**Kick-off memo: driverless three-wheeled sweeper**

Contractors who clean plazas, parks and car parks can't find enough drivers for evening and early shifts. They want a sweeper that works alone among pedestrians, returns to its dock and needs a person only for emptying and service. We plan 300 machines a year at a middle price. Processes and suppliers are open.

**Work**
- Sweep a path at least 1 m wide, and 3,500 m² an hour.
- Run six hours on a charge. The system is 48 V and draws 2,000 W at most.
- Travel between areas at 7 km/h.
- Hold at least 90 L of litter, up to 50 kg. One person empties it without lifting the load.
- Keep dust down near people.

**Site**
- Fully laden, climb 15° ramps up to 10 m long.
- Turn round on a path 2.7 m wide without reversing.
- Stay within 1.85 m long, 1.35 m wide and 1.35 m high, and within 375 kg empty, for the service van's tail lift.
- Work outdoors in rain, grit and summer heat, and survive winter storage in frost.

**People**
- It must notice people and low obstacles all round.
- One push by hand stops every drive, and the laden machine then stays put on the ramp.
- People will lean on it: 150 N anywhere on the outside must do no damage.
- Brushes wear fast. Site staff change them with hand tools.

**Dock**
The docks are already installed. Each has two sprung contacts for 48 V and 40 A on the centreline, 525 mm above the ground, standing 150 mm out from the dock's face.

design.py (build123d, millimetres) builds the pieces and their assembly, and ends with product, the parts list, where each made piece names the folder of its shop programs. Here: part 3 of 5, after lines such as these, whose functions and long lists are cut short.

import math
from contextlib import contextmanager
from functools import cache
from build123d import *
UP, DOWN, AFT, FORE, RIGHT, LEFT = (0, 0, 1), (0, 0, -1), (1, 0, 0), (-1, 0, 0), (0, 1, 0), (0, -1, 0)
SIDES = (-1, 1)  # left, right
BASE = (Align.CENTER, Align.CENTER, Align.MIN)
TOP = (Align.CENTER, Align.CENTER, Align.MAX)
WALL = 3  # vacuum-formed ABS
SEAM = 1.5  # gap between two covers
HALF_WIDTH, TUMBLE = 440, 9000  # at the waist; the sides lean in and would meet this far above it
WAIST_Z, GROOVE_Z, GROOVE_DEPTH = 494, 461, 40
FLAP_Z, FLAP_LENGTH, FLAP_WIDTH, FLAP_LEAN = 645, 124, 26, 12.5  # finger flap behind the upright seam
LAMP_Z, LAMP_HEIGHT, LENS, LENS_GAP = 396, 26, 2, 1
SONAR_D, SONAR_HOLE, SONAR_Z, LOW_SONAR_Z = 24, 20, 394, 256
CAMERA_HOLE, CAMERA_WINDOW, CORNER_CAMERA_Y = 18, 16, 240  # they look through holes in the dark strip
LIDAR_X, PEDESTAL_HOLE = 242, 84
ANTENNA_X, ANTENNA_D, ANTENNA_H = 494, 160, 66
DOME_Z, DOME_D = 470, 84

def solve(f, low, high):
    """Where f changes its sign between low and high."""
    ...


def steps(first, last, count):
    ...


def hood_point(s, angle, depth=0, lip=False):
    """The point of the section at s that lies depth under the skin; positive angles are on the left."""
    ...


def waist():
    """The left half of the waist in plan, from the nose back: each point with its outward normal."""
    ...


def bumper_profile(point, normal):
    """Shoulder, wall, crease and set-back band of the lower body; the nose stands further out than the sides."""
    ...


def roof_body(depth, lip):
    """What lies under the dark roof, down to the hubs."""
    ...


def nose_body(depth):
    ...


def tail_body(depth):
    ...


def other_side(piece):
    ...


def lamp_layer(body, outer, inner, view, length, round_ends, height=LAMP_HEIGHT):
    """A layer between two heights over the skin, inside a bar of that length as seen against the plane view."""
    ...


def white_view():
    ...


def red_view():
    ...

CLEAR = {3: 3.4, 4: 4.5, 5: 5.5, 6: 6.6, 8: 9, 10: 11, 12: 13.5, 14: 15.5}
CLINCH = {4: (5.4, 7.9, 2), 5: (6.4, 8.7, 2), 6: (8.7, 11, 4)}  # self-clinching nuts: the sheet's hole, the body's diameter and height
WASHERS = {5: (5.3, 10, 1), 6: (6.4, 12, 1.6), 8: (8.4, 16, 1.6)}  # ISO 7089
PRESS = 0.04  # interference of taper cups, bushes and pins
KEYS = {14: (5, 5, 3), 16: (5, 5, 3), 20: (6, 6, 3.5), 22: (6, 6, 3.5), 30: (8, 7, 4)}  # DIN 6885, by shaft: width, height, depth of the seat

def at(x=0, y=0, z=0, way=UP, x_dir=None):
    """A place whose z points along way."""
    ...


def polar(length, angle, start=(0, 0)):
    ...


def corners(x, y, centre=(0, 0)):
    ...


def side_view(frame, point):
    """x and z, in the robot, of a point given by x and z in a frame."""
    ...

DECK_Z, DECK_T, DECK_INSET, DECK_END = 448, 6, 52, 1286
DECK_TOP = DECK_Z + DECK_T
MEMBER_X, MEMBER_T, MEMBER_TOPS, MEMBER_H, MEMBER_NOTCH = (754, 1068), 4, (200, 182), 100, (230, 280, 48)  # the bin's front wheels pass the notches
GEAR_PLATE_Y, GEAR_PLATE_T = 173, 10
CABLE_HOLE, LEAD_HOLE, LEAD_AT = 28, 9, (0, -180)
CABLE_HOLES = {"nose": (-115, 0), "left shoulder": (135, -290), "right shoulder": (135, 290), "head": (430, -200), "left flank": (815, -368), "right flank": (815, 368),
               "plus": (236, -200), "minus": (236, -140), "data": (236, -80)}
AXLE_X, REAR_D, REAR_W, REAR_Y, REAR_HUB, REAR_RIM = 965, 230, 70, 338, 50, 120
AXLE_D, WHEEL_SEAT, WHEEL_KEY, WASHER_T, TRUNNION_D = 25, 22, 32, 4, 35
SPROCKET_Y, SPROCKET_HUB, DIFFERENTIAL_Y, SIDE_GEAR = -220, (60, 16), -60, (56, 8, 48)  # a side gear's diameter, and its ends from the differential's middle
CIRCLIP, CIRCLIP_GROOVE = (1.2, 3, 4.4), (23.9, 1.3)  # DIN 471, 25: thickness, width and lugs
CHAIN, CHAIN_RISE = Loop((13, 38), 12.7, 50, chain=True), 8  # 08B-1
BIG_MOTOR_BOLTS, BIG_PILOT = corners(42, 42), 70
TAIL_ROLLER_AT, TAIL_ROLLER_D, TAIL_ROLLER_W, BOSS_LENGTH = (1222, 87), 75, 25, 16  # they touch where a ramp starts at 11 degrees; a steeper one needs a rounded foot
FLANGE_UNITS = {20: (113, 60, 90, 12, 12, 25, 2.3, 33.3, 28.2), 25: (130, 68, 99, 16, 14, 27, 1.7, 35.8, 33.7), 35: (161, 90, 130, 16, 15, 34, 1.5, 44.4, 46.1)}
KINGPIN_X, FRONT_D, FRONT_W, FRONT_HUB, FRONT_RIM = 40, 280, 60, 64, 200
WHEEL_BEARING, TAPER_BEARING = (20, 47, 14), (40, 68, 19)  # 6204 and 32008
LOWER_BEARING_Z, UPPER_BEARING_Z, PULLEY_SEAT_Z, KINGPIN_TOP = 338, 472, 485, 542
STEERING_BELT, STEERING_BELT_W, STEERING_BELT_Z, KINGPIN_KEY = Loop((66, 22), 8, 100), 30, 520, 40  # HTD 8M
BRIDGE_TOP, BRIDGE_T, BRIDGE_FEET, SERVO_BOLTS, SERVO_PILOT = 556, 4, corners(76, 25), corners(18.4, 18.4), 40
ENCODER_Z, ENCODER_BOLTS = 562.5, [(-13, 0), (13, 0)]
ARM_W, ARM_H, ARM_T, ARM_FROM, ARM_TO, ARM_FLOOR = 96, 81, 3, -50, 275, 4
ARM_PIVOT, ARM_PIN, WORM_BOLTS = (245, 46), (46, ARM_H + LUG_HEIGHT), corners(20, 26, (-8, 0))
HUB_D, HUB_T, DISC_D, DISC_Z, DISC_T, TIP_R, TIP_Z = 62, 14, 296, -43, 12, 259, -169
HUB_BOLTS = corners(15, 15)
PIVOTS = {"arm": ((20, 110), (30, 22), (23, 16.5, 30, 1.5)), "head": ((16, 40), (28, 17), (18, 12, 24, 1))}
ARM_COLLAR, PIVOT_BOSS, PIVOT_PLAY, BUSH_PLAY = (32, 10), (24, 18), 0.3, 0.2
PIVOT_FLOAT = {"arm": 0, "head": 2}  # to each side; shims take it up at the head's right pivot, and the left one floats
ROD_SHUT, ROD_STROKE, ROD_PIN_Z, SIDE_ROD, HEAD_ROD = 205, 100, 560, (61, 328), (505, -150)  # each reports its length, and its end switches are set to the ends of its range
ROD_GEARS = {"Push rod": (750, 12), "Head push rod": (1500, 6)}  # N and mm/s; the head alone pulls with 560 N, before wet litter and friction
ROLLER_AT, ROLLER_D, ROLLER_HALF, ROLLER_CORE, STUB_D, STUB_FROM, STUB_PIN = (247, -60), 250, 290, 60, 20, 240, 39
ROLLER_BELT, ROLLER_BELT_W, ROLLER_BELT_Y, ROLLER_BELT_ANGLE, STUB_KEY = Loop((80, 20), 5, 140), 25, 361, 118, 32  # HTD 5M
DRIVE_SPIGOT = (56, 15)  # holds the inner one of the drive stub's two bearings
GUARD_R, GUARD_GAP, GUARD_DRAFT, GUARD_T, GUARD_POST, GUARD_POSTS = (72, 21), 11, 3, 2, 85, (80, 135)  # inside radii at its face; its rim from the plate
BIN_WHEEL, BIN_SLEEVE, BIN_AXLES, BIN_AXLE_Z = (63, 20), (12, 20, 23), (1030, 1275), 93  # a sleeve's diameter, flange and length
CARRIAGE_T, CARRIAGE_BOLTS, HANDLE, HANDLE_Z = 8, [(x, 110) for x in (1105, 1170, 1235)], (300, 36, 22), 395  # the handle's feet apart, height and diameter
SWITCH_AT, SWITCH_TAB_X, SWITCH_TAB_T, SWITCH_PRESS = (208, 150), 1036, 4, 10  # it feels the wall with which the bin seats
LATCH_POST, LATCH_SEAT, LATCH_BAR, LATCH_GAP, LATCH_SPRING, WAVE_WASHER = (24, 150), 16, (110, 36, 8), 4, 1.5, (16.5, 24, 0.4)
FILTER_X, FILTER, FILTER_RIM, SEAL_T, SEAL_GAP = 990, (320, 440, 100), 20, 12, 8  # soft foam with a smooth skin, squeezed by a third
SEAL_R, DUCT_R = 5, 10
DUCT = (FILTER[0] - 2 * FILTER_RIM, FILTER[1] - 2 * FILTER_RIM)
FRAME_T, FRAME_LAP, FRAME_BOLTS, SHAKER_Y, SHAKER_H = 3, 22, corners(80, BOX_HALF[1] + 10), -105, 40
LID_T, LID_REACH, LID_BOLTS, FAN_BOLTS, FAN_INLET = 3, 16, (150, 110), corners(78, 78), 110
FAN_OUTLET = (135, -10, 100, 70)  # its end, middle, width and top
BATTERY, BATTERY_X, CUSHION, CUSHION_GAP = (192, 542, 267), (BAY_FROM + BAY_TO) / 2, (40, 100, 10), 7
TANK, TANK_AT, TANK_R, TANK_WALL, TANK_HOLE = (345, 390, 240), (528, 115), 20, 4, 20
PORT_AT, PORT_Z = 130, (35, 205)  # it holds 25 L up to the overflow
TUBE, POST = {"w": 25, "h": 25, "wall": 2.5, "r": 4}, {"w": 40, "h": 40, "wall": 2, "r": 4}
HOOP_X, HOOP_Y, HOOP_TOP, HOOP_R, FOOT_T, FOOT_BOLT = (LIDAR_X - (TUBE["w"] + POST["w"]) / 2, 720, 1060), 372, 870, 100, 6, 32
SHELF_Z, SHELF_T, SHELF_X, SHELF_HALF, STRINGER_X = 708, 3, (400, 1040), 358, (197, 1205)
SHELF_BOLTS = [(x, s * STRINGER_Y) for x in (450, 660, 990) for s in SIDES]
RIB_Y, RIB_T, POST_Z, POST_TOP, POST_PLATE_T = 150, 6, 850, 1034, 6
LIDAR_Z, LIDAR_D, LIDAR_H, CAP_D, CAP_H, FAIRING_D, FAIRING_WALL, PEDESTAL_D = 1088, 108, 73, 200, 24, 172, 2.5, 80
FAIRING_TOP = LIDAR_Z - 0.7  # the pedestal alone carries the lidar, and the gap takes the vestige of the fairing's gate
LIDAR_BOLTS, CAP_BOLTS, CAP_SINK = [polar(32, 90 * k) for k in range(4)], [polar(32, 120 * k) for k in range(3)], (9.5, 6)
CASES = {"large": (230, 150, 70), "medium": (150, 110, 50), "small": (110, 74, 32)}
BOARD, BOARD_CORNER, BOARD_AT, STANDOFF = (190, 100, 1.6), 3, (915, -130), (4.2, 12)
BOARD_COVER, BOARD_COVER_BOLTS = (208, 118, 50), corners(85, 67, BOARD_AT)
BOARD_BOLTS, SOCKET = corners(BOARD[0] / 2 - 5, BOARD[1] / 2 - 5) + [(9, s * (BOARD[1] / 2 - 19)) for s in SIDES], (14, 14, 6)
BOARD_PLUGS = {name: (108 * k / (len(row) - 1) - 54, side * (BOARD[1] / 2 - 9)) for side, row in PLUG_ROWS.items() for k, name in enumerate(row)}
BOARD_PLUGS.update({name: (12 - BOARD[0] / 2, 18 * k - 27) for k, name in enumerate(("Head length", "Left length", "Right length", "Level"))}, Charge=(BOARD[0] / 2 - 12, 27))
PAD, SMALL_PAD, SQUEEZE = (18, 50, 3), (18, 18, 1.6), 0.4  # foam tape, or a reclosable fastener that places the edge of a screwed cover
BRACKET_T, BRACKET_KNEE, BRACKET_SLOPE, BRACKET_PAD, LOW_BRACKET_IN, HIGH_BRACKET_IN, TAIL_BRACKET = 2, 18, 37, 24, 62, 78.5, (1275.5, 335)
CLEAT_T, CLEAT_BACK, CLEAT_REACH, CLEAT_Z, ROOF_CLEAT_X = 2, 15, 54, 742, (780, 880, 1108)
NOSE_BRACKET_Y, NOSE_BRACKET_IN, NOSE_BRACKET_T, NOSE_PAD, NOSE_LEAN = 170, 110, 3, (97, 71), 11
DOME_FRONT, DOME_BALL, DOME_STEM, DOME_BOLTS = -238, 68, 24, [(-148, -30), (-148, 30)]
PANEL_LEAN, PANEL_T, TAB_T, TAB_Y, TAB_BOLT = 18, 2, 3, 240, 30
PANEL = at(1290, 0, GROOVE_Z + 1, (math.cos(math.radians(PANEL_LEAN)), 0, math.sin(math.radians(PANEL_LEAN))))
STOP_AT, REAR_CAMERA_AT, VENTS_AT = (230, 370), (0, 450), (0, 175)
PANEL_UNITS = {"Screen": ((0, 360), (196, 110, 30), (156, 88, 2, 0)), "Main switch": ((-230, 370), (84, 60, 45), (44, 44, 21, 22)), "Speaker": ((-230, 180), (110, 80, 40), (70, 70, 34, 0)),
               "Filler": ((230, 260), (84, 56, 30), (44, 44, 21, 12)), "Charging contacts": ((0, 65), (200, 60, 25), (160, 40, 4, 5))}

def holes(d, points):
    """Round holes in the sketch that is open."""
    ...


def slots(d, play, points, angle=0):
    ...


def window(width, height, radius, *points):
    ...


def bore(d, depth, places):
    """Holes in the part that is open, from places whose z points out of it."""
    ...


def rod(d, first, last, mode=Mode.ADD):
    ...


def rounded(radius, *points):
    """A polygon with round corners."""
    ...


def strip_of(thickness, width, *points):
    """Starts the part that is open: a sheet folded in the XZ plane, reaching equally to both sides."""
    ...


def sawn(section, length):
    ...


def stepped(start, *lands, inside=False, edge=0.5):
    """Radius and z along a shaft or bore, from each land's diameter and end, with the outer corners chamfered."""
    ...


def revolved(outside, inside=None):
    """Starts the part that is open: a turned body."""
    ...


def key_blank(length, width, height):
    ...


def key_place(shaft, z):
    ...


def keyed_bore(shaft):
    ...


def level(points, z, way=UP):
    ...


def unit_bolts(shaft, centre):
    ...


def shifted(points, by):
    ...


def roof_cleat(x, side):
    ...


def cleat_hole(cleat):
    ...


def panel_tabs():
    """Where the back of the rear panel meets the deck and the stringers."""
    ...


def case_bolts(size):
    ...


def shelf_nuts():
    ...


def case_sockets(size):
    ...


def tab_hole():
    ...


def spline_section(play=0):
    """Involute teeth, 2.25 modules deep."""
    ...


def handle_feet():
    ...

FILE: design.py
def make_roof_rib():
    bolts = [cleat_hole(roof_cleat(x, 1)) for x in ROOF_CLEAT_X]
    first, last, low = HOOP_X[1] - 32, bolts[-1].X + 24, HOOP_TOP - 8
    with BuildPart() as rib:
        with BuildSketch(Plane.XZ):
            add(rounded(6, (first, low), (last, low), (last, bolts[-1].Z + 20), (bolts[0].X, bolts[0].Z + 20), (first, bolts[0].Z)))
            with Locations(*[(x, HOOP_TOP + TUBE["h"] / 2) for x in HOOP_X[1:]]):
                Rectangle(TUBE["w"] + 0.4, 60, align=(Align.CENTER, Align.MAX), mode=Mode.SUBTRACT)
            holes(6, [(p.X, p.Z) for p in bolts])
        extrude(amount=RIB_T / 2, both=True)
    return rib.part


def make_lidar_post():
    return sawn(POST, POST_TOP - POST_Z)


def make_post_plate():
    with BuildPart() as plate:
        with BuildSketch():
            Circle(PEDESTAL_D / 2 + 4)
            holes(CABLE_HOLE, [(0, 0)])
            holes(CLEAR[5], LIDAR_BOLTS)
        extrude(amount=POST_PLATE_T)
    return plate.part


def make_shelf():
    (front, rear), floor = SHELF_X, SHELF_T / 2
    with BuildPart() as shelf:
        strip_of(SHELF_T, 2 * SHELF_HALF, (front, 22), (front, floor), (rear, floor), (rear, 22))
        bore(CLEAR[6], SHELF_T, level(SHELF_BOLTS, SHELF_T))
        bore(CLINCH[4][0], SHELF_T, level(shelf_nuts(), SHELF_T))
        bore(STANDOFF[0], SHELF_T, level(shifted(BOARD_BOLTS, BOARD_AT), SHELF_T))
    return shelf.part


def make_controller_board():
    with BuildPart() as board:
        with BuildSketch():
            RectangleRounded(*BOARD[:2], BOARD_CORNER)
            holes(3.2, BOARD_BOLTS)
        extrude(amount=BOARD[2])
    return board.part


# ---------------------------------------------------------------- brackets, small covers and sensor mounts
def bracket_pad():
    return Pos(BRACKET_KNEE, 0, BRACKET_T / 2) * Rot(0, BRACKET_SLOPE, 0) * Pos(BRACKET_PAD, 0, BRACKET_T / 2)


def make_cover_bracket():
    knee = (BRACKET_KNEE, BRACKET_T / 2)
    with BuildPart() as bracket:
        strip_of(BRACKET_T, PAD[1], (-10, knee[1]), knee, polar(BRACKET_PAD + PAD[0] / 2, -BRACKET_SLOPE, knee))
        bore(7.5, BRACKET_T, [Pos(0, 0, BRACKET_T)])
    return bracket.part


def make_cleat():
    back, top = CLEAT_T / 2 - CLEAT_BACK, SQUEEZE - PAD[2] - CLEAT_T / 2
    with BuildPart() as cleat:
        strip_of(CLEAT_T, PAD[1], (back, -CLEAT_REACH - 15), (back, top), (PAD[0] / 2 + 1, top))
        with BuildSketch(Plane.YZ):
            with Locations((0, -CLEAT_REACH)):
                SlotCenterToCenter(12, CLEAR[6], rotation=90)
        extrude(amount=-CLEAT_BACK, mode=Mode.SUBTRACT)
    return cleat.part


def nose_pad():
    return Pos(NOSE_PAD[0], 0, NOSE_PAD[1]) * Rot(0, 90 - NOSE_LEAN, 0) * Pos(0, 0, NOSE_BRACKET_T / 2)


def make_nose_bracket():
    with BuildPart() as bracket:
        strip_of(NOSE_BRACKET_T, PAD[1], (-14, NOSE_BRACKET_T / 2), (24, NOSE_BRACKET_T / 2), polar(-16, 90 + NOSE_LEAN, NOSE_PAD), polar(12, 90 + NOSE_LEAN, NOSE_PAD))
        bore(7.5, NOSE_BRACKET_T, [Pos(0, 0, NOSE_BRACKET_T)])
    return bracket.part


def make_finger_flap():
    """Gives on its foam pads under the fingers, which then lift the unscrewed rear side away; it is drawn as fixed"""
    with BuildPart() as flap:
        with BuildSketch():
            RectangleRounded(2 * FLAP_WIDTH, FLAP_LENGTH, 20 - SEAM)
            with Locations((SEAM, 0)):
                Rectangle(FLAP_LENGTH, FLAP_LENGTH, align=(Align.MAX, Align.CENTER), mode=Mode.SUBTRACT)
        extrude(amount=WALL / 2, both=True)
    return flap.part


def panel_bolts(name):
    (u, v), (width, _, _), _ = PANEL_UNITS[name]
    return [(u + s * (width / 2 - 9), v) for s in SIDES]


def make_rear_panel():
    view, gap = Plane(PANEL), WALL + 5
    seen = lambda s, angle: view.to_local_coords(hood_point(s, angle, gap))
    edge = [seen(solve(lambda s: seen(s, angle).Z, 7, 10), angle) for angle in (0, 12, 24, 33, 40, 46, 52, 58, 64, 70, 76)]
    edge = [(p.X, p.Y) for p in edge[:0:-1]] + [(-p.X, p.Y) for p in edge]
    with BuildPart() as panel:
        with BuildSketch():
            with BuildLine():
                Spline(edge)
                Polyline(edge[0], (edge[0][0], 40), (GROOVE_DEPTH + gap - HALF_WIDTH, 0), (HALF_WIDTH - GROOVE_DEPTH - gap, 0), (edge[-1][0], 40), edge[-1])
            make_face()
            holes(CLEAR[6], [tuple(view.to_local_coords((tab * tab_hole()).position))[:2] for tab in panel_tabs()])
            holes(22.3, [STOP_AT])
            holes(CAMERA_HOLE, [REAR_CAMERA_AT])
            slots(7, 200, [(VENTS_AT[0], VENTS_AT[1] + 14 * k) for k in range(-3, 4)])  # the fan blows out here
            for name, (centre, _, (width, height, radius, _)) in PANEL_UNITS.items():
                window(width + 1, height + 1, radius + 0.5, centre)
                holes(CLEAR[4], panel_bolts(name))
        extrude(amount=PANEL_T, dir=DOWN)
    return panel.part


def make_dome_housing():
    """Lies in the groove between the sills, and reaches in to the deck."""
    nose, socket = waist()[0][0].X, at(DOME_FRONT, 0, DOME_Z + 6, FORE)
    shoulder = [(nose - out - 1.2, z + 1) for out, z in bumper_profile(*waist()[0])[:3]]
    with BuildPart() as housing:
        with Locations(at(DOME_FRONT, 0, DOME_Z, AFT)):
            Cylinder(DOME_D / 2, 60, align=BASE)
        fillet(housing.edges().sort_by(Axis.X)[0], 4)
        with Locations((nose + 6, 0, GROOVE_Z)):
            Box(62, DOME_D, WAIST_Z - GROOVE_Z, align=(Align.MIN, Align.CENTER, Align.MIN))
        with BuildSketch(Plane.XZ):
            Polygon(shoulder[2], shoulder[1], (nose + GROOVE_DEPTH - 1, GROOVE_Z), (-150, GROOVE_Z), (-150, WAIST_Z - 0.5), (nose - 0.6, WAIST_Z - 0.5), (nose - 0.6, 520), (shoulder[2][0], 520), align=None)
        extrude(amount=DOME_D, both=True, mode=Mode.INTERSECT)
        with BuildPart(mode=Mode.SUBTRACT):  # the hollow leaves a floor and a socket for the sensor
            with Locations(at(DOME_FRONT + WALL, 0, DOME_Z, AFT)):
                Cylinder(DOME_D / 2 - WALL, 100, align=BASE)
            with Locations((DOME_FRONT, 0, GROOVE_Z)):
                Box(200, DOME_D, WALL + 1, align=(Align.MIN, Align.CENTER, Align.MIN), mode=Mode.SUBTRACT)
            bore(DOME_STEM + 2 * WALL - 1, 28, [socket])
        with Locations((nose + DECK_INSET - 2, 0, DECK_TOP)):
            Box(38, DOME_D, 10, align=(Align.MIN, Align.CENTER, Align.MIN))
        bore(DOME_STEM + 0.2, 36, [socket])
        bore(CLEAR[5], 10, level(DOME_BOLTS, DECK_TOP + 10))
    return housing.part


def pedestal_profile():
    foot = POST_TOP + POST_PLATE_T
    return stepped(foot, (PEDESTAL_D, LIDAR_Z)), [(PEDESTAL_D / 4, foot), (PEDESTAL_D / 4, LIDAR_Z)]


def make_lidar_pedestal():
    with BuildPart() as pedestal:
        revolved(*pedestal_profile())
        bore(CLEAR[5], LIDAR_Z, level(LIDAR_BOLTS, LIDAR_Z))
    return pedestal.part


def fairing_body(depth):
    """What lies inside the fairing, at a depth under its skin; the sleeve and the rim have draft, and the inside corners a radius of half the wall."""
    foot, rim, neck = POST_TOP, FAIRING_D / 2 - depth, PEDESTAL_D / 2 + 0.04
    with BuildPart() as body:
        with BuildSketch(Plane.XZ) as profile:
            with BuildLine():
                flare_line = ThreePointArc((LIDAR_D / 2 + 2 - 0.4 * depth, FAIRING_TOP - depth), (FAIRING_D / 2 - 17 - 0.4 * depth, LIDAR_Z - 11 - 0.9 * depth), (rim, LIDAR_Z - 17 - 0.8 * depth))
                sleeve = [(neck + 0.09, LIDAR_Z - 8), (neck + 2, LIDAR_Z - 8), (neck + 2.2, FAIRING_TOP - depth)] if depth else []
                Polyline(flare_line @ 1, (rim + 1, foot), (0, foot), (0, FAIRING_TOP), *([(neck, FAIRING_TOP), *sleeve] if depth else []), flare_line @ 0)
            make_face()
            knees = [flare_line @ 0, flare_line @ 1, sleeve[-1]] if depth else [flare_line @ 0]
            fillet([profile.vertices().sort_by_distance(knee)[0] for knee in knees], 1.5 * FAIRING_WALL - depth)
        revolve(axis=Axis.Z)
    return body.part


def fairing_seat():
    return Pos(-LIDAR_X, 0, 0.6) * roof_body(0, False)


def make_lidar_fairing():
    """Flares from the lidar into the roof."""
    with BuildPart() as fairing:
        add(fairing_body(0))
        add([fairing_body(FAIRING_WALL), fairing_seat()], mode=Mode.SUBTRACT)
    return fairing.part


def lidar_cap_profile():
    rim = CAP_D / 2
    return [(LIDAR_D / 2, 0), (LIDAR_D / 2, 6), (rim - 4, 6), (rim, 8), (rim, 11), (rim - 14, CAP_H - 4), (rim - 26, CAP_H)], None


def make_lidar_cap():
    with BuildPart() as cap:
        revolved(*lidar_cap_profile())
        bore(CLEAR[5], CAP_H, level(CAP_BOLTS, CAP_H))
        bore(*CAP_SINK, level(CAP_BOLTS, CAP_H))
    return cap.part


# ---------------------------------------------------------------- bought fasteners and bearings
CAP_HEADS = {3: (5.5, 2.5), 4: (7, 3), 5: (8.5, 4), 6: (10, 5), 8: (13, 6), 10: (16, 8), 12: (18, 10)}  # head, key
BUTTON_HEADS = {4: (7.6, 2.2, 2.5), 5: (9.5, 2.75, 3), 6: (10.5, 3.3, 4), 8: (14, 4.4, 5), 10: (17.5, 5.5, 6)}  # head, height, key
SHOULDERS = {8: (6, 11, 13, 5.5, 4), 12: (10, 16, 18, 8, 6), 16: (12, 18, 24, 10, 8)}  # ISO 7379: thread, its length, head, height, key


def hexagon(flats, first, last, mode=Mode.ADD):
    outline = Wire.make_polygon([(*polar(flats / math.sqrt(3), 60 * k), first) for k in range(6)])
    extrude(Face(outline), amount=last - first, dir=UP, mode=mode)


@cache
def make_screw(d, length):
    head, key = CAP_HEADS[d]
    with BuildPart() as screw:
        revolved(stepped(-length, (d, 0), (head, d), edge=0.3))
        hexagon(key, d / 2, d, Mode.SUBTRACT)
    return screw.part


@cache
def make_button_screw(d, length):
    head, height, key = BUTTON_HEADS[d]
    with BuildPart() as screw:
        revolved([(d / 2, -length), (d / 2, 0), (head / 2, 0), (head / 2, 0.4), (0.4 * head, 0.65 * height), (0.25 * head, height)])
        hexagon(key, 0.8, height, Mode.SUBTRACT)
    return screw.part


def make_hexagon_bolt(d, length, flats, height):
    with BuildPart() as bolt:
        revolved(stepped(-length, (d, 1)))
        hexagon(flats, 0, height)
    return bolt.part


@cache
def make_set_screw(d, length):
    with BuildPart() as screw:
        revolved(stepped(-length, (d, 0)))
        hexagon(d / 2, -2.5, 0, Mode.SUBTRACT)
    return screw.part


@cache
def make_shoulder_screw(d, length):
    size, reach, head, height, key = SHOULDERS[d]
    with BuildPart() as screw:
        revolved(stepped(-reach, (size, 0), (d - 0.04, length), (head, length + height), edge=0.2))
        hexagon(key, length + height / 3, length + height, Mode.SUBTRACT)
    return screw.part


@cache
def make_lock_nut(d):
    flats, body, collar, height = {6: (10, 5.2, 9.4, 7), 10: (16, 8.4, 15, 11.4), 14: (21, 12.8, 19.7, 17)}[d]
    with BuildPart() as nut:
        hexagon(flats, 0, body)
        rod(collar, body, height)
        rod(d, 0, height, Mode.SUBTRACT)
    return nut.part


def make_clinch_nut(d):
    hole, body, height = CLINCH[d]
    with BuildPart() as nut:
        revolved([(hole / 2, -0.9), (hole / 2, 0), (body / 2, 0), (body / 2, height)], [(d / 2, -0.9), (d / 2, height)])
    return nut.part


def make_thin_nut(d, flats, height):
    with BuildPart() as nut:
        hexagon(flats, 0, height)
        rod(d, 0, height, Mode.SUBTRACT)
    return nut.part


@cache
def make_circlip():
    (thickness, width, lug), inner = CIRCLIP, CIRCLIP_GROOVE[0] / 2
    with BuildPart() as ring:
        with BuildSketch():
            with Locations((0, 0.2 * width)):
                Circle(inner + 0.8 * width)
            Rectangle(12, inner + lug, align=(Align.CENTER, Align.MAX))
            Circle(inner + lug, mode=Mode.INTERSECT)
            Circle(inner, mode=Mode.SUBTRACT)
            Rectangle(4, 2 * inner, align=(Align.CENTER, Align.MAX), mode=Mode.SUBTRACT)
            holes(2, [(s * 4, 2.5 - inner - lug) for s in SIDES])
        extrude(amount=thickness)
    return ring.part


def make_wave_washer():
    """Three waves, at their working height."""
    *rims, thickness = WAVE_WASHER
    wave = (LATCH_SPRING - thickness) / 2
    edges = [Edge.make_spline([(*polar(d / 2, angle), wave + wave * math.cos(math.radians(3 * angle))) for angle in range(0, 360, 10)], periodic=True) for d in rims]
    with BuildPart() as washer:
        extrude(Face.make_surface_from_curves(*edges), amount=thickness, dir=UP)
    return washer.part


def make_hub_ring(outer):
    shaft, seat, width = WHEEL_BEARING
    gap = 0.05 * outer
    track = [(14.5 + gap, 0), (14.5 + gap, 3 - gap), (20 + gap, 3 - gap), (20 + gap, width - 3 + gap), (14.5 + gap, width - 3 + gap), (14.5 + gap, width)]
    with BuildPart() as ring:
        revolved(stepped(0, (seat, width)), track) if outer else revolved(track, stepped(0, (shaft, width), inside=True))
    return ring.part


def make_grommet(hole, sheet):
    """Its flange lies on the sheet, and its lip catches under it."""
    r = hole / 2 + 0.2
    with BuildPart() as grommet:
        revolved([(r - 0.7, -sheet - 2.5), (r + 0.5, -sheet - 0.2), (r, -sheet - 0.2), (r, 0), (r + 2, 0), (r + 1.5, 2)], [(r - 1.7, -sheet - 2.5), (r - 1.7, 2)])
    return grommet.part


def make_guard_post():
    with BuildPart() as post:
        hexagon(8, 0, GUARD_POST)
        rod(5, -8, 0)
        bore(5, 12, [Pos(0, 0, GUARD_POST)])
    return post.part


@cache
def make_ring(inside, outside, length):
    """Bearing rings, seals and other plain rings."""
    with BuildPart() as ring:
        rod(outside, 0, length)
        rod(inside, 0, length, Mode.SUBTRACT)
    return ring.part


@cache
def make_pin(d, length):
    with BuildPart() as pin:
        revolved(stepped(0, (d, length), edge=0.3))
    return pin.part


@cache
def make_key(shaft, length):
    return key_blank(length, *KEYS[shaft][:2])


def make_bush(name):
    (pin, _), _, (seat, length, flange, thickness) = PIVOTS[name]
    r, end = (seat + PRESS) / 2, thickness - length
    with BuildPart() as bush:
        revolved([(r - 0.3, end), (r, end + 0.5), (r, 0), (flange / 2, 0), (flange / 2, thickness)], [((pin + BUSH_PLAY) / 2, z) for z in (end, thickness)])
    return bush.part


@cache
def make_bearing_housing(shaft):
    length, width, apart, hole, flange, height, _, _, ring = FLANGE_UNITS[shaft]
    with BuildPart() as housing:
        with BuildSketch():
            Circle(width / 2)
            with Locations(*unit_bolts(shaft, (0, 0))):
                Circle((length - apart) / 2)
            make_hull()
            holes(hole, unit_bolts(shaft, (0, 0)))
        extrude(amount=flange)
        with Locations((0, 0, flange)):
            Cone(width / 2 - 2, 0.44 * width, height - flange, align=BASE)
        rod(ring + 0.1, 0, height, Mode.SUBTRACT)
        rod(ring + 8.1, 10.95, 19.05, Mode.SUBTRACT)  # the balls' track
    return housing.part


def make_drive_bearing_housing():
    """A rigid housing on the bolts of a UCFL204; its two bearings take the belt's overhung pull."""
    ring, (spigot, depth) = FLANGE_UNITS[STUB_D][8], DRIVE_SPIGOT
    with BuildPart() as housing:
        add(make_bearing_housing(STUB_D))
        rod(spigot, -depth, 0)
        rod(ring + 0.1, -depth, 0, Mode.SUBTRACT)
        rod(ring + 8.1, 2.95 - depth, 11.05 - depth, Mode.SUBTRACT)
    return housing.part


def make_drive_bearing_ring():
    (first, _, outside), depth = FLANGE_UNITS[STUB_D][6:], DRIVE_SPIGOT[1]
    with BuildPart() as ring:
        add(make_bearing_ring(STUB_D))
        rod(outside, -depth, first)
        rod(outside + 8, 3 - depth, 11 - depth)
        rod(STUB_D, -depth, first, Mode.SUBTRACT)
    return ring.part


def ring_screw(shaft):
    return at(0, shaft / 2 + 6, FLANGE_UNITS[shaft][7] - 4.5, RIGHT)


@cache
def make_bearing_ring(shaft):
    first, last, outside = FLANGE_UNITS[shaft][6:]
    with BuildPart() as ring:
        rod(outside, first, last)
        rod(outside + 8, 11, 19)
        rod(shaft, first, last, Mode.SUBTRACT)
        bore(6, 8, [ring_screw(shaft)])
    return ring.part


@cache
def make_taper_cup():
    with BuildPart() as cup:
        revolved([(TAPER_BEARING[1] / 2, 0), (TAPER_BEARING[1] / 2, 14.5)], [(28.3, 0), (31.9, 14.5)])
    return cup.part


@cache
def make_taper_cone():
    hole, _, width = TAPER_BEARING
    with BuildPart() as cone:
        revolved([(24, 0), (28.5, 1), (31.85, 14.5), (27, 16), (27, width)], [(hole / 2, 0), (hole / 2, width)])
    return cone.part


def make_kingpin_nut():
    with BuildPart() as nut:
        revolved([(25, 0), (29, 2.5), (29, 9)], [(20, 0), (20, 9)])
        with PolarLocations(29, 4):
            Box(5, 6, 20, mode=Mode.SUBTRACT)
    return nut.part

# ---------------------------------------------------------------- bought wheels, chain and belts
@cache
def make_tyre(d, width, rim):
    with BuildPart() as tyre:
        rod(d, -width / 2, width / 2)
        fillet(tyre.edges().filter_by(GeomType.CIRCLE), 4)
        rod(rim, -width, width, Mode.SUBTRACT)
    return tyre.part


def make_front_wheel():
    with BuildPart() as wheel:
        rod(FRONT_RIM, -FRONT_W / 2, FRONT_W / 2)
        for s in SIDES:
            rod(FRONT_RIM - 16, s * 5, s * FRONT_W / 2, Mode.SUBTRACT)
        rod(70, -FRONT_HUB / 2, FRONT_HUB / 2)
        rod(40, -FRONT_HUB / 2, FRONT_HUB / 2, Mode.SUBTRACT)
        bore(WHEEL_BEARING[1] - 0.02, WHEEL_BEARING[2], [at(z=s * FRONT_HUB / 2, way=(0, 0, s)) for s in SIDES])  # N7
    return wheel.part


@cache
def make_rear_wheel():
    with BuildPart() as wheel:
        rod(REAR_RIM, 0, REAR_W)
        rod(REAR_RIM - 12, REAR_HUB, REAR_W, Mode.SUBTRACT)
        keyed_bore(WHEEL_SEAT)
    return wheel.part


@cache
def make_tail_roller():
    with BuildPart() as roller:
        rod(TAIL_ROLLER_D, 1, TAIL_ROLLER_W - 1)
        fillet(roller.edges().filter_by(GeomType.CIRCLE), 3)
        rod(30, 0.25, TAIL_ROLLER_W - 0.25)
        rod(12.15, 0, TAIL_ROLLER_W, Mode.SUBTRACT)
    return roller.part


def sprocket(wheel):
    """Starts the part that is open: the toothed plate, 7.2 wide."""
    radius, teeth = CHAIN.radii[wheel], CHAIN.teeth[wheel]
    with BuildSketch(mode=Mode.PRIVATE) as plate:
        Circle(radius + 2.7)
        with PolarLocations(radius, teeth, CHAIN.phases[wheel]):
            Circle(4.35, mode=Mode.SUBTRACT)
            Polygon(polar(4.3, 115), polar(4.3, -115), (4, -6.4), (4, 6.4), align=None, mode=Mode.SUBTRACT)
    extrude(plate.sketch, amount=3.6, both=True)


def hub_screw(shaft, length, z):
    return at(0, shaft / 2 + length, z, RIGHT)


def make_small_sprocket():
    with BuildPart() as wheel:
        sprocket(0)
        rod(37, -22, 0)
        keyed_bore(20)
        bore(6, 12, [hub_screw(20, 10, -15)])
    return wheel.part


def make_large_sprocket():
    with BuildPart() as wheel:
        sprocket(1)
        rod(SPROCKET_HUB[0], -SPROCKET_HUB[1], SPROCKET_HUB[1])
        rod(TRUNNION_D, -SPROCKET_HUB[1], SPROCKET_HUB[1], Mode.SUBTRACT)
    return wheel.part


def make_chain():
    pins = [Vector(*CHAIN.point(s)) for s in range(CHAIN.count)]
    links = [Pos((a + b) / 2) * Rot(0, 0, math.degrees(math.atan2(b.Y - a.Y, b.X - a.X))) for a, b in zip(pins, pins[1:] + pins[:1])]
    with BuildPart() as roller_chain:
        for first, z, height in ((0, 4.8, 11.8), (1, 6.4, 11.4)):
            with BuildSketch(Plane.XY.offset(z), Plane.XY.offset(-z)):
                with Locations(*links[first::2]):
                    SlotCenterToCenter(CHAIN.pitch, height)
            extrude(amount=0.9, both=True)
        with Locations(*pins):
            Cylinder(4.25, 17)
    return roller_chain.part


TOOTH = {5: (0.57, 1.17, 2.06, 1.5), 8: (0.69, 1.55, 3.2, 2.5)}  # HTD, by pitch: land and back from the pitch line, a tooth's height and radius
# Pulleys: belt, which of its wheels, belt's width, bore, the hub's diameter and its end from the belt's middle, set screw
PULLEYS = {"Kingpin pulley": (STEERING_BELT, 0, STEERING_BELT_W, 30, (54, PULLEY_SEAT_Z - STEERING_BELT_Z), (6, 12)), "Servo pulley": (STEERING_BELT, 1, STEERING_BELT_W, 14, (34, 28), (5, 10)),
           "Roller pulley": (ROLLER_BELT, 0, ROLLER_BELT_W, STUB_D, (44, 26), (6, 12)), "Motor pulley": (ROLLER_BELT, 1, ROLLER_BELT_W, 16, (28, -26), (5, 6))}


def pulley_screw(name):
    shaft, (_, end), (_, length) = PULLEYS[name][3:]
    return hub_screw(shaft, length, end - math.copysign(5, end))


def make_pulley(name):
    belt, wheel, width, shaft, (boss, end), (screw, length) = PULLEYS[name]
    land, _, height, tip = TOOTH[belt.pitch]
    radius, half = belt.radii[wheel] - land - 0.02, width / 2 + 1
    with BuildPart() as pulley:
        with BuildSketch():
            Circle(radius)
            with PolarLocations(radius - height + tip, belt.teeth[wheel], belt.phases[wheel]):
                Circle(tip + 0.25, mode=Mode.SUBTRACT)
        extrude(amount=half, both=True)
        for s in SIDES:
            rod(2 * radius + belt.pitch, s * half, s * (half + 1.5))
        rod(boss, math.copysign(half, end), end)
        keyed_bore(shaft)
        bore(screw, length + 2, [pulley_screw(name)])
    return pulley.part


def make_belt(belt, width):
    land, back, height, tip = TOOTH[belt.pitch]
    wrap = belt.teeth[1] * belt.leave / 180
    marks = [0, belt.run, belt.run + wrap / 2, belt.run + wrap, 2 * belt.run + wrap, belt.run + (wrap + belt.count) / 2]
    with BuildPart() as band:
        with BuildSketch():
            for out, mode in ((back, Mode.ADD), (-land, Mode.SUBTRACT)):
                a, b, c, d, e, f = (belt.point(s, out) for s in marks)
                add(Face(Wire([Edge.make_line(a, b), Edge.make_three_point_arc(b, c, d), Edge.make_line(d, e), Edge.make_three_point_arc(e, f, a)])), mode=mode)
            with Locations(*[belt.point(s, tip - land - height) for s in range(belt.count)]):
                Circle(tip)
        extrude(amount=width / 2, both=True)
    return band.part


# ---------------------------------------------------------------- bought drives
def make_differential_case():
    """Its trunnions run in a bearing on each side, and the left one carries the sprocket."""
    gear, near, far = SIDE_GEAR
    left, right = SPROCKET_Y - SPROCKET_HUB[1] - DIFFERENTIAL_Y, GEAR_PLATE_Y - DIFFERENTIAL_Y
    with BuildPart() as case:
        revolved(stepped(left, (TRUNNION_D, -far - 8), (90, far + 8), (TRUNNION_D, right), edge=1))
        rod(AXLE_D + 2, left, right, Mode.SUBTRACT)
        for s in SIDES:
            rod(gear + 0.1, s * (near - 0.05), s * (far + 0.05), Mode.SUBTRACT)
    return case.part


@cache
def make_side_gear():
    with BuildPart() as gear:
        with BuildSketch(Plane.XY.offset(SIDE_GEAR[1])):
            Circle(SIDE_GEAR[0] / 2)
            add(spline_section(0.08), mode=Mode.SUBTRACT)
        extrude(amount=SIDE_GEAR[2] - SIDE_GEAR[1])
    return gear.part


# Motors: flange, its bolts and their thread, pilot, lengths of the case (diameter, end), shaft (diameter, length, key's middle and length)
MOTORS = {"Traction motor": (110, BIG_MOTOR_BOLTS, 8, BIG_PILOT, [(104, 95), (110, 250), (96, 315)], (20, 62, 44, 28)),
          "Roller motor": (110, BIG_MOTOR_BOLTS, 8, BIG_PILOT, [(108, 175), (90, 200)], (16, 72, 54, 28)),
          "Steering servo": (60, SERVO_BOLTS, 5, SERVO_PILOT, [(60, 85), (64, 165), (54, 190)], (14, 54, 34, 32))}


def make_motor(name):
    flange, bolts, size, pilot, lengths, (shaft, *_) = MOTORS[name]
    with BuildPart() as motor:
        with BuildSketch():
            RectangleRounded(flange, flange, 6)
        extrude(amount=-14)
        for (d, end), (_, start) in zip(lengths, [(0, 14), *lengths]):
            rod(d, -start, -end)
        rod(pilot, 0, 3)
        bore(size, 14, level(bolts, 0))
        rod(shaft + 0.1, -40, 3, Mode.SUBTRACT)
        rod(shaft + 14.1, -30.05, -17.95, Mode.SUBTRACT)
        if name == "Traction motor":
            with Locations(at(0, 0, 35 - lengths[-1][1], FORE)):
                Cylinder(5, 115, align=BASE)  # with the bin out, this lever latches the brake open for pushing; it is drawn fixed
    return motor.part


def make_motor_shaft(name):
    d, length, key_z, key_length = MOTORS[name][5]
    with BuildPart() as shaft:
        revolved(stepped(-39, (d, -30), (d + 14, -18), (d, length)))
        with Locations(key_place(d, key_z)):
            add(make_key(d, key_length))
    return shaft.part


def worm_threads():
    return level(WORM_BOLTS, ARM_H - ARM_T) + level(WORM_BOLTS, ARM_FLOOR, DOWN)


@cache
def make_brush_motor():
    with BuildPart() as motor:
        with BuildSketch(Plane.XY.offset(ARM_FLOOR)):
            RectangleRounded(84, 76, 8)
        extrude(amount=ARM_H - ARM_T - ARM_FLOOR)
        with Locations(at(40, 0, 42, AFT)):
            Cylinder(31, 135, align=BASE)
        bore(6, 12, worm_threads())
        rod(20.1, ARM_FLOOR, 60, Mode.SUBTRACT)
        rod(34.1, 29.95, 50.05, Mode.SUBTRACT)
    return motor.part


@cache
def make_brush_shaft():
    with BuildPart() as shaft:
        revolved(stepped(DISC_Z - 8, (19.98, 30), (34, 50), (19.98, 59)))
        bore(6, 20, [at(10, 0, DISC_Z + HUB_T / 2, AFT)])
    return shaft.part


@cache
def make_rod_case():
    """The upper pin is the origin and lies along y; the rod points to +z."""
    with BuildPart() as case:
        with BuildSketch(Plane.XY.offset(14)):
            with Locations((19, 0)):
                SlotCenterToCenter(38, 44)
        extrude(amount=30)
        with BuildSketch(Plane.XZ):
            with Locations((0, 8)):
                SlotCenterToCenter(16, 20, rotation=90)
            holes(8.1, [(0, 0)])
        extrude(amount=10, both=True)
        rod(33, 44, ROD_SHUT - 18)
        with Locations((38, 0, 44)):
            Cylinder(17, 58, align=BASE)
        rod(20.1, 44, ROD_SHUT, Mode.SUBTRACT)
    return case.part


@cache
def make_push_rod():
    with BuildPart() as push_rod:
        revolved(stepped(44 - ROD_SHUT, (20, 10), edge=1))
        bore(8.1, 20, [at(0, 10, 0, RIGHT)])
    return push_rod.part


def make_fan_case():
    end, middle, width, top = FAN_OUTLET
    with BuildPart() as case:
        with BuildSketch():
            RectangleRounded(176, 176, 8)
            holes(CLEAR[5], FAN_BOLTS)
        extrude(amount=4)
        for depth, mode in ((0, Mode.ADD), (3, Mode.SUBTRACT)):
            with BuildSketch(Plane.XY.offset(4)):
                Circle(90 - depth)
                with Locations((0, middle)):
                    Rectangle(end, width - 2 * depth, align=(Align.MIN, Align.CENTER))
            extrude(amount=top - 4 - depth, mode=mode)
        with Locations((end - 1.5, middle, 3)):
            with GridLocations(0, 12, 1, 7):
                Box(3, 3, 66, align=BASE)  # finger bars
        rod(FAN_INLET, 0, 4, Mode.SUBTRACT)
        rod(70, 58, 95)
        rod(10.1, 58, 90, Mode.SUBTRACT)
        rod(18.1, 69.95, 80.05, Mode.SUBTRACT)
    return case.part


def make_impeller():
    with BuildPart() as impeller:
        revolved(stepped(52, (156, 55), (10, 70), (18, 80), (10, 89)))
        with Locations((0, 0, 8)):
            with PolarLocations(60, 9):
                Box(38, 2, 45, rotation=(0, 0, 40), align=BASE)
    return impeller.part


# ---------------------------------------------------------------- bought brushes and filter
@cache
def make_side_brush():
    root = DISC_Z - DISC_T
    with BuildPart() as brush:
        rod(DISC_D, root, DISC_Z)
        fillet(brush.edges().filter_by(GeomType.CIRCLE), 3)
        rod(30.3, root, DISC_Z, Mode.SUBTRACT)
        bore(CLEAR[6], DISC_T, level(HUB_BOLTS, DISC_Z))
        tufts = []
        for inward, count in ((0, 132), (12, 84), (24, 60)):
            start = Vector(DISC_D / 2 - 8 - inward, 0, root + 3)
            reach = Vector(TIP_R - 1.6 * inward, 0, TIP_Z) - start
            tufts += [Rot(0, 0, 360 * (k + inward / 30) / count) * Solid.make_cylinder(1.7, reach.length, Plane(start, z_dir=reach)) for k in range(count)]
        add(tufts)
    return brush.part


def make_roller():
    """Six rows of bristles in a chevron, which draws the litter to the middle."""
    root = ROLLER_CORE / 2 + 8
    comb = [(r, z + dz) for z in steps(-ROLLER_HALF, ROLLER_HALF - 22, 21) for r, dz in ((root, 0), (ROLLER_D / 2, 0), (ROLLER_D / 2, 22), (root, 22))]
    with BuildPart() as roller:
        with BuildSketch(*[Plane.YZ.rotated((0, 0, 12 + 60 * row)) for row in range(6)]):
            Polygon((16, -ROLLER_HALF), (22, -ROLLER_HALF), (-16, 0), (22, ROLLER_HALF), (16, ROLLER_HALF), (-22, 0), align=None)
        extrude(amount=ROLLER_D)
        revolve(Plane.XZ * Face(Wire.make_polygon([(0, -ROLLER_HALF), *comb, (0, ROLLER_HALF)])), axis=Axis.Z, mode=Mode.INTERSECT)
        rod(ROLLER_CORE, -ROLLER_HALF, ROLLER_HALF)
        rod(ROLLER_CORE - 12, 5 - STUB_FROM, STUB_FROM - 5, Mode.SUBTRACT)
        bore(STUB_D + 0.1, ROLLER_HALF - STUB_FROM, [at(z=s * ROLLER_HALF, way=(0, 0, s)) for s in SIDES])
        with Locations(*[at(z=s * ROLLER_HALF, way=(0, 0, s)) for s in SIDES]):
            Cone(STUB_D / 2, STUB_D / 2 + 8, 8, align=TOP, mode=Mode.SUBTRACT)  # leads the stub in
        with Locations(*[at(z=s * (STUB_FROM + STUB_PIN - 4.5), way=(0, 0, s)) for s in SIDES]):
            Box(ROLLER_CORE - 8, 8.4, 20, align=BASE, mode=Mode.SUBTRACT)  # the slots for the stubs' pins
    return roller.part


SHAKER_BAR = FILTER[2] + SEAL_GAP - CUSHION_GAP - SHAKER_H


def make_filter():
    with BuildPart() as panel:
        with BuildSketch():
            Rectangle(*FILTER[:2])
            Rectangle(DUCT[0] + 4, DUCT[1] + 4, mode=Mode.SUBTRACT)
        extrude(amount=FILTER[2])
        with BuildSketch(Plane.XY.offset(2)):
            Rectangle(DUCT[0] + 8, DUCT[1] + 8)
            window(DUCT[0] - 5, DUCT[1] - 5, DUCT_R - 2.5, (0, 0))
        extrude(amount=-2)
        with BuildSketch():  # a collar that places it in the frame's window
            RectangleRounded(DUCT[0] - 0.6, DUCT[1] - 0.6, DUCT_R - 0.3)
            window(DUCT[0] - 5, DUCT[1] - 5, DUCT_R - 2.5, (0, 0))
        extrude(amount=-SEAL_GAP - FRAME_T)
        folds = [(x, 6 + (SHAKER_BAR - 18) * (k % 2)) for k, x in enumerate(steps(-DUCT[0] / 2 - 4, DUCT[0] / 2 + 4, 25))]
        with BuildSketch(Plane.XZ):
            Polygon(*folds, *[(x, z + 6) for x, z in folds[::-1]], align=None)
        extrude(amount=DUCT[1] / 2 + 4, both=True)
        with Locations((0, 0, SHAKER_BAR)):
            Box(50, FILTER[1] - 10, 12, align=TOP)
    return panel.part


def make_shaker():
    """Hangs by its foot on a cushion under the lid, which presses it on the filter's bar."""
    with BuildPart() as shaker:
        Box(40, 104, 3, align=TOP)
        with Locations(at(0, 0, -21, RIGHT)):
            Cylinder(19, 72)
        Box(16, 60, SHAKER_H, align=TOP)
    return shaker.part


# ---------------------------------------------------------------- bought fittings of the bin
@cache
def make_bin_wheel():
    d, width = BIN_WHEEL
    with BuildPart() as wheel:
        rod(d, 1, width)
        fillet(wheel.edges().filter_by(GeomType.CIRCLE), 3)
        rod(26, 0.25, width + 0.25)
        rod(BIN_SLEEVE[0] + 0.2, 0, width + 1, Mode.SUBTRACT)
    return wheel.part


@cache
def make_bin_wheel_sleeve():
    d, flange, length = BIN_SLEEVE
    with BuildPart() as sleeve:
        revolved(stepped(0, (d, BIN_WHEEL[1] + 0.5), (flange, length), edge=0.2), [(4.15, 0), (4.15, length)])
    return sleeve.part


def make_bin_handle():
    span, height, d = HANDLE
    with BuildPart() as handle:
        with BuildLine():
            FilletPolyline((-span / 2, 0, 0), (-span / 2, 0, height), (span / 2, 0, height), (span / 2, 0, 0), radius=16)
        with BuildSketch():
            with Locations((-span / 2, 0)):
                Circle(d / 2)
        sweep()
        bore(8, 18, [foot * Rot(180, 0, 0) for foot in handle_feet()])
    return handle.part


# ---------------------------------------------------------------- bought electrics and water parts
BATTERY_POLES, POLE = shifted([CABLE_HOLES[name] for name in ("plus", "minus", "data")], (-BATTERY_X, 0)), (8, 20)  # shrouded sockets, which stand through the deck


def make_battery():
    with BuildPart() as battery:
        Box(*BATTERY, align=BASE)
        fillet(battery.edges(), 8)
        Box(BATTERY[0] - 50, BATTERY[1] - 50, 2, align=BASE, mode=Mode.SUBTRACT)  # it stands on a rim
        with Locations(*level(BATTERY_POLES, BATTERY[2])):
            Cylinder(*POLE, align=BASE)
    return battery.part


@cache
def make_case(size):
    """A finned case with a foot at each end and two rows of keyed sockets on top."""
    length, width, height = CASES[size]
    with BuildPart() as case:
        Box(length, width, height, align=BASE)
        fillet(case.edges().filter_by(Axis.Z), 4)
        Box(length + 28, width - 10, 3, align=BASE)
        with Locations((0, 0, height)):
            with GridLocations(12, 0, length // 12 - 1, 1):
                Box(7, width - 42, 10, mode=Mode.SUBTRACT)
        with Locations(*level(case_sockets(size), height)):
            Box(*SOCKET, align=BASE)
        bore(CLEAR[4], 3, level(case_bolts(size), 3))
    return case.part


def make_board_cover():
    """Stands on its gasket; each cable passes a split membrane in its lid."""
    length, width, height = BOARD_COVER
    with BuildPart() as cover:
        with BuildSketch():
            RectangleRounded(length, width + 30, 8)
            holes(CLEAR[4], shifted(BOARD_COVER_BOLTS, [-v for v in BOARD_AT]))
        extrude(amount=3)
        for depth, mode in ((0, Mode.ADD), (2.5, Mode.SUBTRACT)):
            with BuildSketch():
                RectangleRounded(length - 2 * depth, width - 2 * depth, 8 - depth)
            extrude(amount=height - depth, mode=mode)
        bore(6.4, 3, level(BOARD_PLUGS.values(), height))
    return cover.part


def panel_threads(name):
    return level(shifted(panel_bolts(name), [-v for v in PANEL_UNITS[name][0]]), -PANEL_T)


def make_panel_unit(name):
    _, (width, height, depth), (*face, rise) = PANEL_UNITS[name]
    with BuildPart() as unit:
        with BuildSketch(Plane.XY.offset(-PANEL_T)):
            RectangleRounded(width, height, 5)
        extrude(amount=-depth)
        with BuildSketch(Plane.XY.offset(-PANEL_T)):
            RectangleRounded(*face)
        extrude(amount=PANEL_T + rise)
        bore(4, 10, panel_threads(name))
    return unit.part


def make_stop_body():
    with BuildPart() as body:
        rod(29.5, 0, 11)
        rod(22, -13, 0)
        with Locations((0, 0, -13)):
            Box(15, 15, 34, align=TOP)
        rod(16.1, -3, 11, Mode.SUBTRACT)
    return body.part


def make_stop_head():
    with BuildPart() as head:
        rod(40, 20, 39)
        fillet(head.edges().sort_by(Axis.Z)[-1], 10)
        rod(16, 2, 20)
    return head.part


def make_encoder():
    with BuildPart() as encoder:
        rod(36, -16, 0)
        bore(3, 8, level(ENCODER_BOLTS, 0))
    return encoder.part


def lidar_threads():
    return level(LIDAR_BOLTS, 0, DOWN) + level(CAP_BOLTS, LIDAR_H)


def make_lidar_case():
    with BuildPart() as lidar:
        revolved(stepped(0, (LIDAR_D, 18), (LIDAR_D - 8, LIDAR_H - 14), (LIDAR_D, LIDAR_H)))
        bore(5, 12, lidar_threads())
    return lidar.part


def make_dome_sensor():
    with BuildPart() as dome:
        Sphere(DOME_BALL / 2)
        split(bisect_by=Plane.XY.offset(2))
        with Locations((0, 6, 2)):
            Cylinder(DOME_STEM / 2, 30, align=TOP)
    return dome.part


def make_antenna():
    with BuildPart() as antenna:
        with BuildSketch(Plane.XZ):
            with BuildLine():
                Polyline((0, ANTENNA_H), (0, 0), (62, 0), (62, 8), (ANTENNA_D / 2, 26), (ANTENNA_D / 2, 34))
                TangentArc((0, ANTENNA_H), (ANTENNA_D / 2, 34), tangent=(1, 0))
            make_face()
        revolve(axis=Axis.Z)
        rod(15.5, -4.5, 0)
        rod(12, -22, 0)
    return antenna.part


def barbed(hole, wall, end):
    """From its inner end, a rubber collar that is pushed into a wall and catches behind it."""
    r = hole / 2 + 0.25
    return [(r - 1.2, end), (r, end + 1.5), (r + 0.7, -wall - 1), (r, -wall - 1)]


@cache
def make_sonar():
    with BuildPart() as sonar:
        collar = barbed(SONAR_HOLE, WALL, -24)
        revolved([*collar, (collar[-1][0], 0.5), (SONAR_D / 2, 0.5), (SONAR_D / 2, 1.5), (SONAR_D / 2 - 1.5, 2.5)])
    return sonar.part


@cache
def make_camera():
    with BuildPart() as camera:
        r = CAMERA_HOLE / 2 + 0.25
        barrel = CAMERA_WINDOW / 2 - 1.5
        revolved([(r + 4, -34), (r + 4, -WALL - 1), (r, -WALL - 1), (r, 0.1), (r + 0.6, 0.1), (r - 0.5, 0.8), (barrel, 0.8), (barrel, LENS_GAP + LENS)])
        rod(11, LENS_GAP + LENS - 0.3, WALL + 1, Mode.SUBTRACT)  # its sealed glass, which can be wiped
    return camera.part


@cache
def make_tape(size):
    with BuildPart() as tape:
        Box(*size, align=BASE)
    return tape.part


@cache
def make_lamp(colour, side):
    """A strip of LEDs potted in silicone, sticky on both faces."""
    if side > 0:
        return other_side(make_lamp(colour, -1))
    body, (view, length) = (nose_body, white_view()) if colour == "white" else (tail_body, red_view())
    return lamp_layer(body, LENS_GAP + 0.2, -0.2, view, length - 6, True, LAMP_HEIGHT - 6)


def make_bin_switch():
    """Its origin lies on the tab's front face."""
    with BuildPart() as body:
        with Locations((0, 0, -10)):
            Box(16, 16, 16, align=TOP)
        rod(12, -10, 12)
        rod(6.1, 0, 12, Mode.SUBTRACT)
        rod(8.1, -9, SWITCH_PRESS - 1, Mode.SUBTRACT)
    return body.part


def make_switch_plunger():
    with BuildPart() as plunger:
        revolved(stepped(-6, (8, -1), (6, MEMBER_X[1] + MEMBER_T / 2 - SWITCH_TAB_X)))
    return plunger.part


def make_pump():
    with BuildPart() as pump:
        Box(80, 96, 3, align=BASE)
        Box(36, 80, PORT_Z[0], align=BASE)
        with Locations(at(0, 0, PORT_Z[0], RIGHT)):
            Cylinder(25.5, 150)
        bore(CLEAR[5], 3, level(corners(32, 40), 3))
    return pump.part


NOZZLE_THREAD = 9


@cache
def make_nozzle():
    with BuildPart() as nozzle:
        hexagon(12, 0, 10)
        rod(6, -NOZZLE_THREAD, 0)
        rod(6.5, 10, 24)
        rod(2, -NOZZLE_THREAD, 24, Mode.SUBTRACT)
    return nozzle.part


@cache
def make_tank_fitting():
    with BuildPart() as fitting:
        collar = barbed(TANK_HOLE + 0.5, TANK_WALL, -10)
        revolved([*collar, (collar[-1][0], 0.8), (14, 0.8), (14, 4), (7, 4), (7, 22)], [(5, -10), (5, 22)])
    return fitting.part


def make_level_sensor():
    with BuildPart() as sensor:
        collar = barbed(TANK_HOLE + 0.5, TANK_WALL, -10)
        revolved([*collar, (collar[-1][0], 0.8), (14, 0.8), (14, 22)])
    return sensor.part


# ---------------------------------------------------------------- the copies, in the order in which they go together
# Screws in metal that have no lock nut are set with thread locker, which is not listed as a join
PLACES, BODIES, JOINS, STEPS, JOINTS, COUPLES, LOOPS, DRIVES = {}, {"chassis": []}, [], [[]], [], [], [], []


def listed(vector):
    return [round(v, 5) for v in vector]


def put(name, places, on="chassis"):
    """Notes where copies of a piece stand, and on which body; returns their names."""
    known = PLACES.setdefault(name, [])
    names = [f"{name}-{len(known) + k + 1}" for k in range(len(places))]
    known += places
    BODIES.setdefault(on, []).extend(names)
    return names


def step(names, *moves):
    """The next step: the copies come along these moves, which are given from their place outward."""
    way = {"path": [listed(move) for move in moves]} if len(moves) > 1 else {"from": listed(moves[0].normalized()), "travel": round(moves[0].length)}
    STEPS[-1].append({"put": names, **way} if STEPS[-1] else {"put": names})
    return names


def go(way, travel):
    return Vector(way) * travel


def outward(place):
    return Plane(place).z_dir


def fit(name, places, travel, way=None, on="chassis", **joins):
    """Copies that come from one way, or each along its own z. joins: for each kind, the copies that every one is joined to."""
    names, by_way = put(name, places, on), {}
    for copy, place in zip(names, places):
        by_way.setdefault(tuple(listed(way or outward(place))), []).append(copy)
        JOINS.extend([copy, other, kind] for kind, others in joins.items() for other in others)
    for direction, copies in by_way.items():
        for some in ([copies] if STEPS[-1] else [[copy] for copy in copies]):
            step(some, go(direction, travel))
    return names


def screw(d, length, places, on="chassis", kind="Screw", then=()):
    """then: the further moves by which screws that lie deep inside are reached."""
    if not then:
        return fit(f"{kind} M{d}x{length}", places, length + 5, on=on)
    for place in places:
        step(put(f"{kind} M{d}x{length}", [place], on), go(outward(place), length + 5), *then)


def wind(name, place, on="chassis"):
    """A belt is laid on while its motor stands at the slack end of its slots, and the chain is closed by its link"""
    STEPS[-1].append({"put": put(name, [place], on), "in_place": "wound"})
    return STEPS[-1][-1]["put"][0]


@contextmanager
def aside(name, *moves):
    """What is built on a bench and then fitted as one."""
    STEPS.append([])
    yield
    group = STEPS.pop()
    STEPS[-1].append({"group": name, "steps": group})
    step([f"@{name}"], *moves)


def joint(name, on, place, kind="hinge", **words):
    """A joint about or along a place's z; the body that it moves has its name."""
    JOINTS.append({"name": name, "type": kind, "on": on, "moves": name, "at": listed(place.position), "axis": listed(outward(place)), **words})


def drive(name, by, rated, peak, speed, brake=False):
    DRIVES.append({"joint": name, "by": by, "rated": rated, "peak": peak, "speed": speed, "brake": brake})


def across_at(point, y, side=1, x_dir=AFT):
    """At a point of the side view, with z pointing to one side."""
    return at(point[0], y, point[1], (0, side, 0), x_dir)


def washed(d, length, places, on="chassis", kind="Screw", then=()):
    """Screws on washers."""
    if then:
        for place in places:
            step(put(f"Washer M{d}", [place], on), go(outward(place), 10), *then)
    else:
        fit(f"Washer M{d}", places, 10, on=on)
    screw(d, length, [place * Pos(0, 0, WASHERS[d][2]) for place in places], on, kind, then)


def behind_wall(places, wall):
    return [place * Pos(0, 0, -wall) * Rot(180, 0, 0) for place in places]


def clinch(d, places, wall, sheet):
    """Nuts pressed into the back of a sheet, behind places on its face."""
    fit(f"Clinch nut M{d}", behind_wall(places, wall), 10, press=sheet)


def unit_places(shaft, place, z=0):
    return [place * Pos(x, y, z) for x, y in unit_bolts(shaft, (0, 0))]


def bearing_unit(name, shaft, place, on, turns, *moves):
    step(put(f"{name} housing", [place], on) + put(f"{name} ring", [place], turns), *moves)
    return place * ring_screw(shaft)


def unit_faces(shaft, place, wall):
    """Where the bolts of a flange bearing leave its flange, and the back of its plate."""
    return unit_places(shaft, place, FLANGE_UNITS[shaft][4]), behind_wall(unit_places(shaft, place), wall)


def motor(name, place, on, turns, *moves):
    joint(turns, on, place)
    return step(put(name, [place], on) + put(f"{name} shaft", [place], turns), *moves)


def pulley(name, place, way, travel, on):
    copy, = fit(name, [place], travel, way, on)
    screw(*PULLEYS[name][5], [place * pulley_screw(name)], on, "Set screw")
    return copy


def pivot(name, place, on, welds):
    """A tube that is welded into a lever, and its bushes; place lies on the pin's shoulder."""
    (_, pin), _, (*_, flange) = PIVOTS[name]
    margin = flange + PIVOT_FLOAT[name] + PIVOT_PLAY / 2
    first, last = (place * Pos(0, 0, z) for z in (margin, pin - margin))
    fit(f"{name.title()} bush", [first * Rot(180, 0, 0), last], 25, on=on, press=fit(f"{name.title()} pivot", [first], pin + 20, on=on, weld=welds))


def rod_pin(point, y, side, on, *then):
    """A shoulder screw through two lugs, with its nut on the other side."""
    seat = across_at(point, y - side * 15, side)
    step(put("Rod pin", [seat], on), go(outward(seat), 50), *then)
    step(put("Lock nut M6", [seat * Rot(180, 0, 0)], on), go(outward(seat), -20), *then)


def rod_length(top, hinge, foot, turn=0):
    """Between the pins, with the lever turned about y."""
    return math.dist(top, side_view(Pos(hinge[0], 0, hinge[1]) * Rot(0, turn, 0), (foot[0] - hinge[0], foot[1] - hinge[1])))


def push_rod(piece, name, lever, top, hinge, foot, y, swing, *reach):
    """Comes down through its window in the deck, and goes back between its posts and the lever's lugs."""
    line = Vector(foot[0] - top[0], 0, foot[1] - top[1])
    place, side = at(top[0], y, top[1], line, line.cross(Vector(LEFT))), -1 if y < 0 else 1
    pair = step(put(f"{piece} case", [place], f"{name} case") + put(piece, [place * Pos(0, 0, line.length)], name), go(FORE, 35), go(UP, 300))
    rod_pin(top, y, side, "chassis")
    rod_pin(foot, y, side, lever, *reach)
    joint(f"{name} case", "chassis", across_at(top, y), range=[-25, 25])
    joint(name, f"{name} case", place, "slide", range=sorted(round(rod_length(top, hinge, foot, turn) - line.length, 1) for turn in swing))
    LOOPS.append({"between": [name, lever], "at": listed((foot[0], y, foot[1])), "axis": RIGHT})  # the lever hangs on this pin, and can ride up in its slot
    force, speed = ROD_GEARS[piece]
    drive(name, pair, force, 1.2 * force, speed, True)
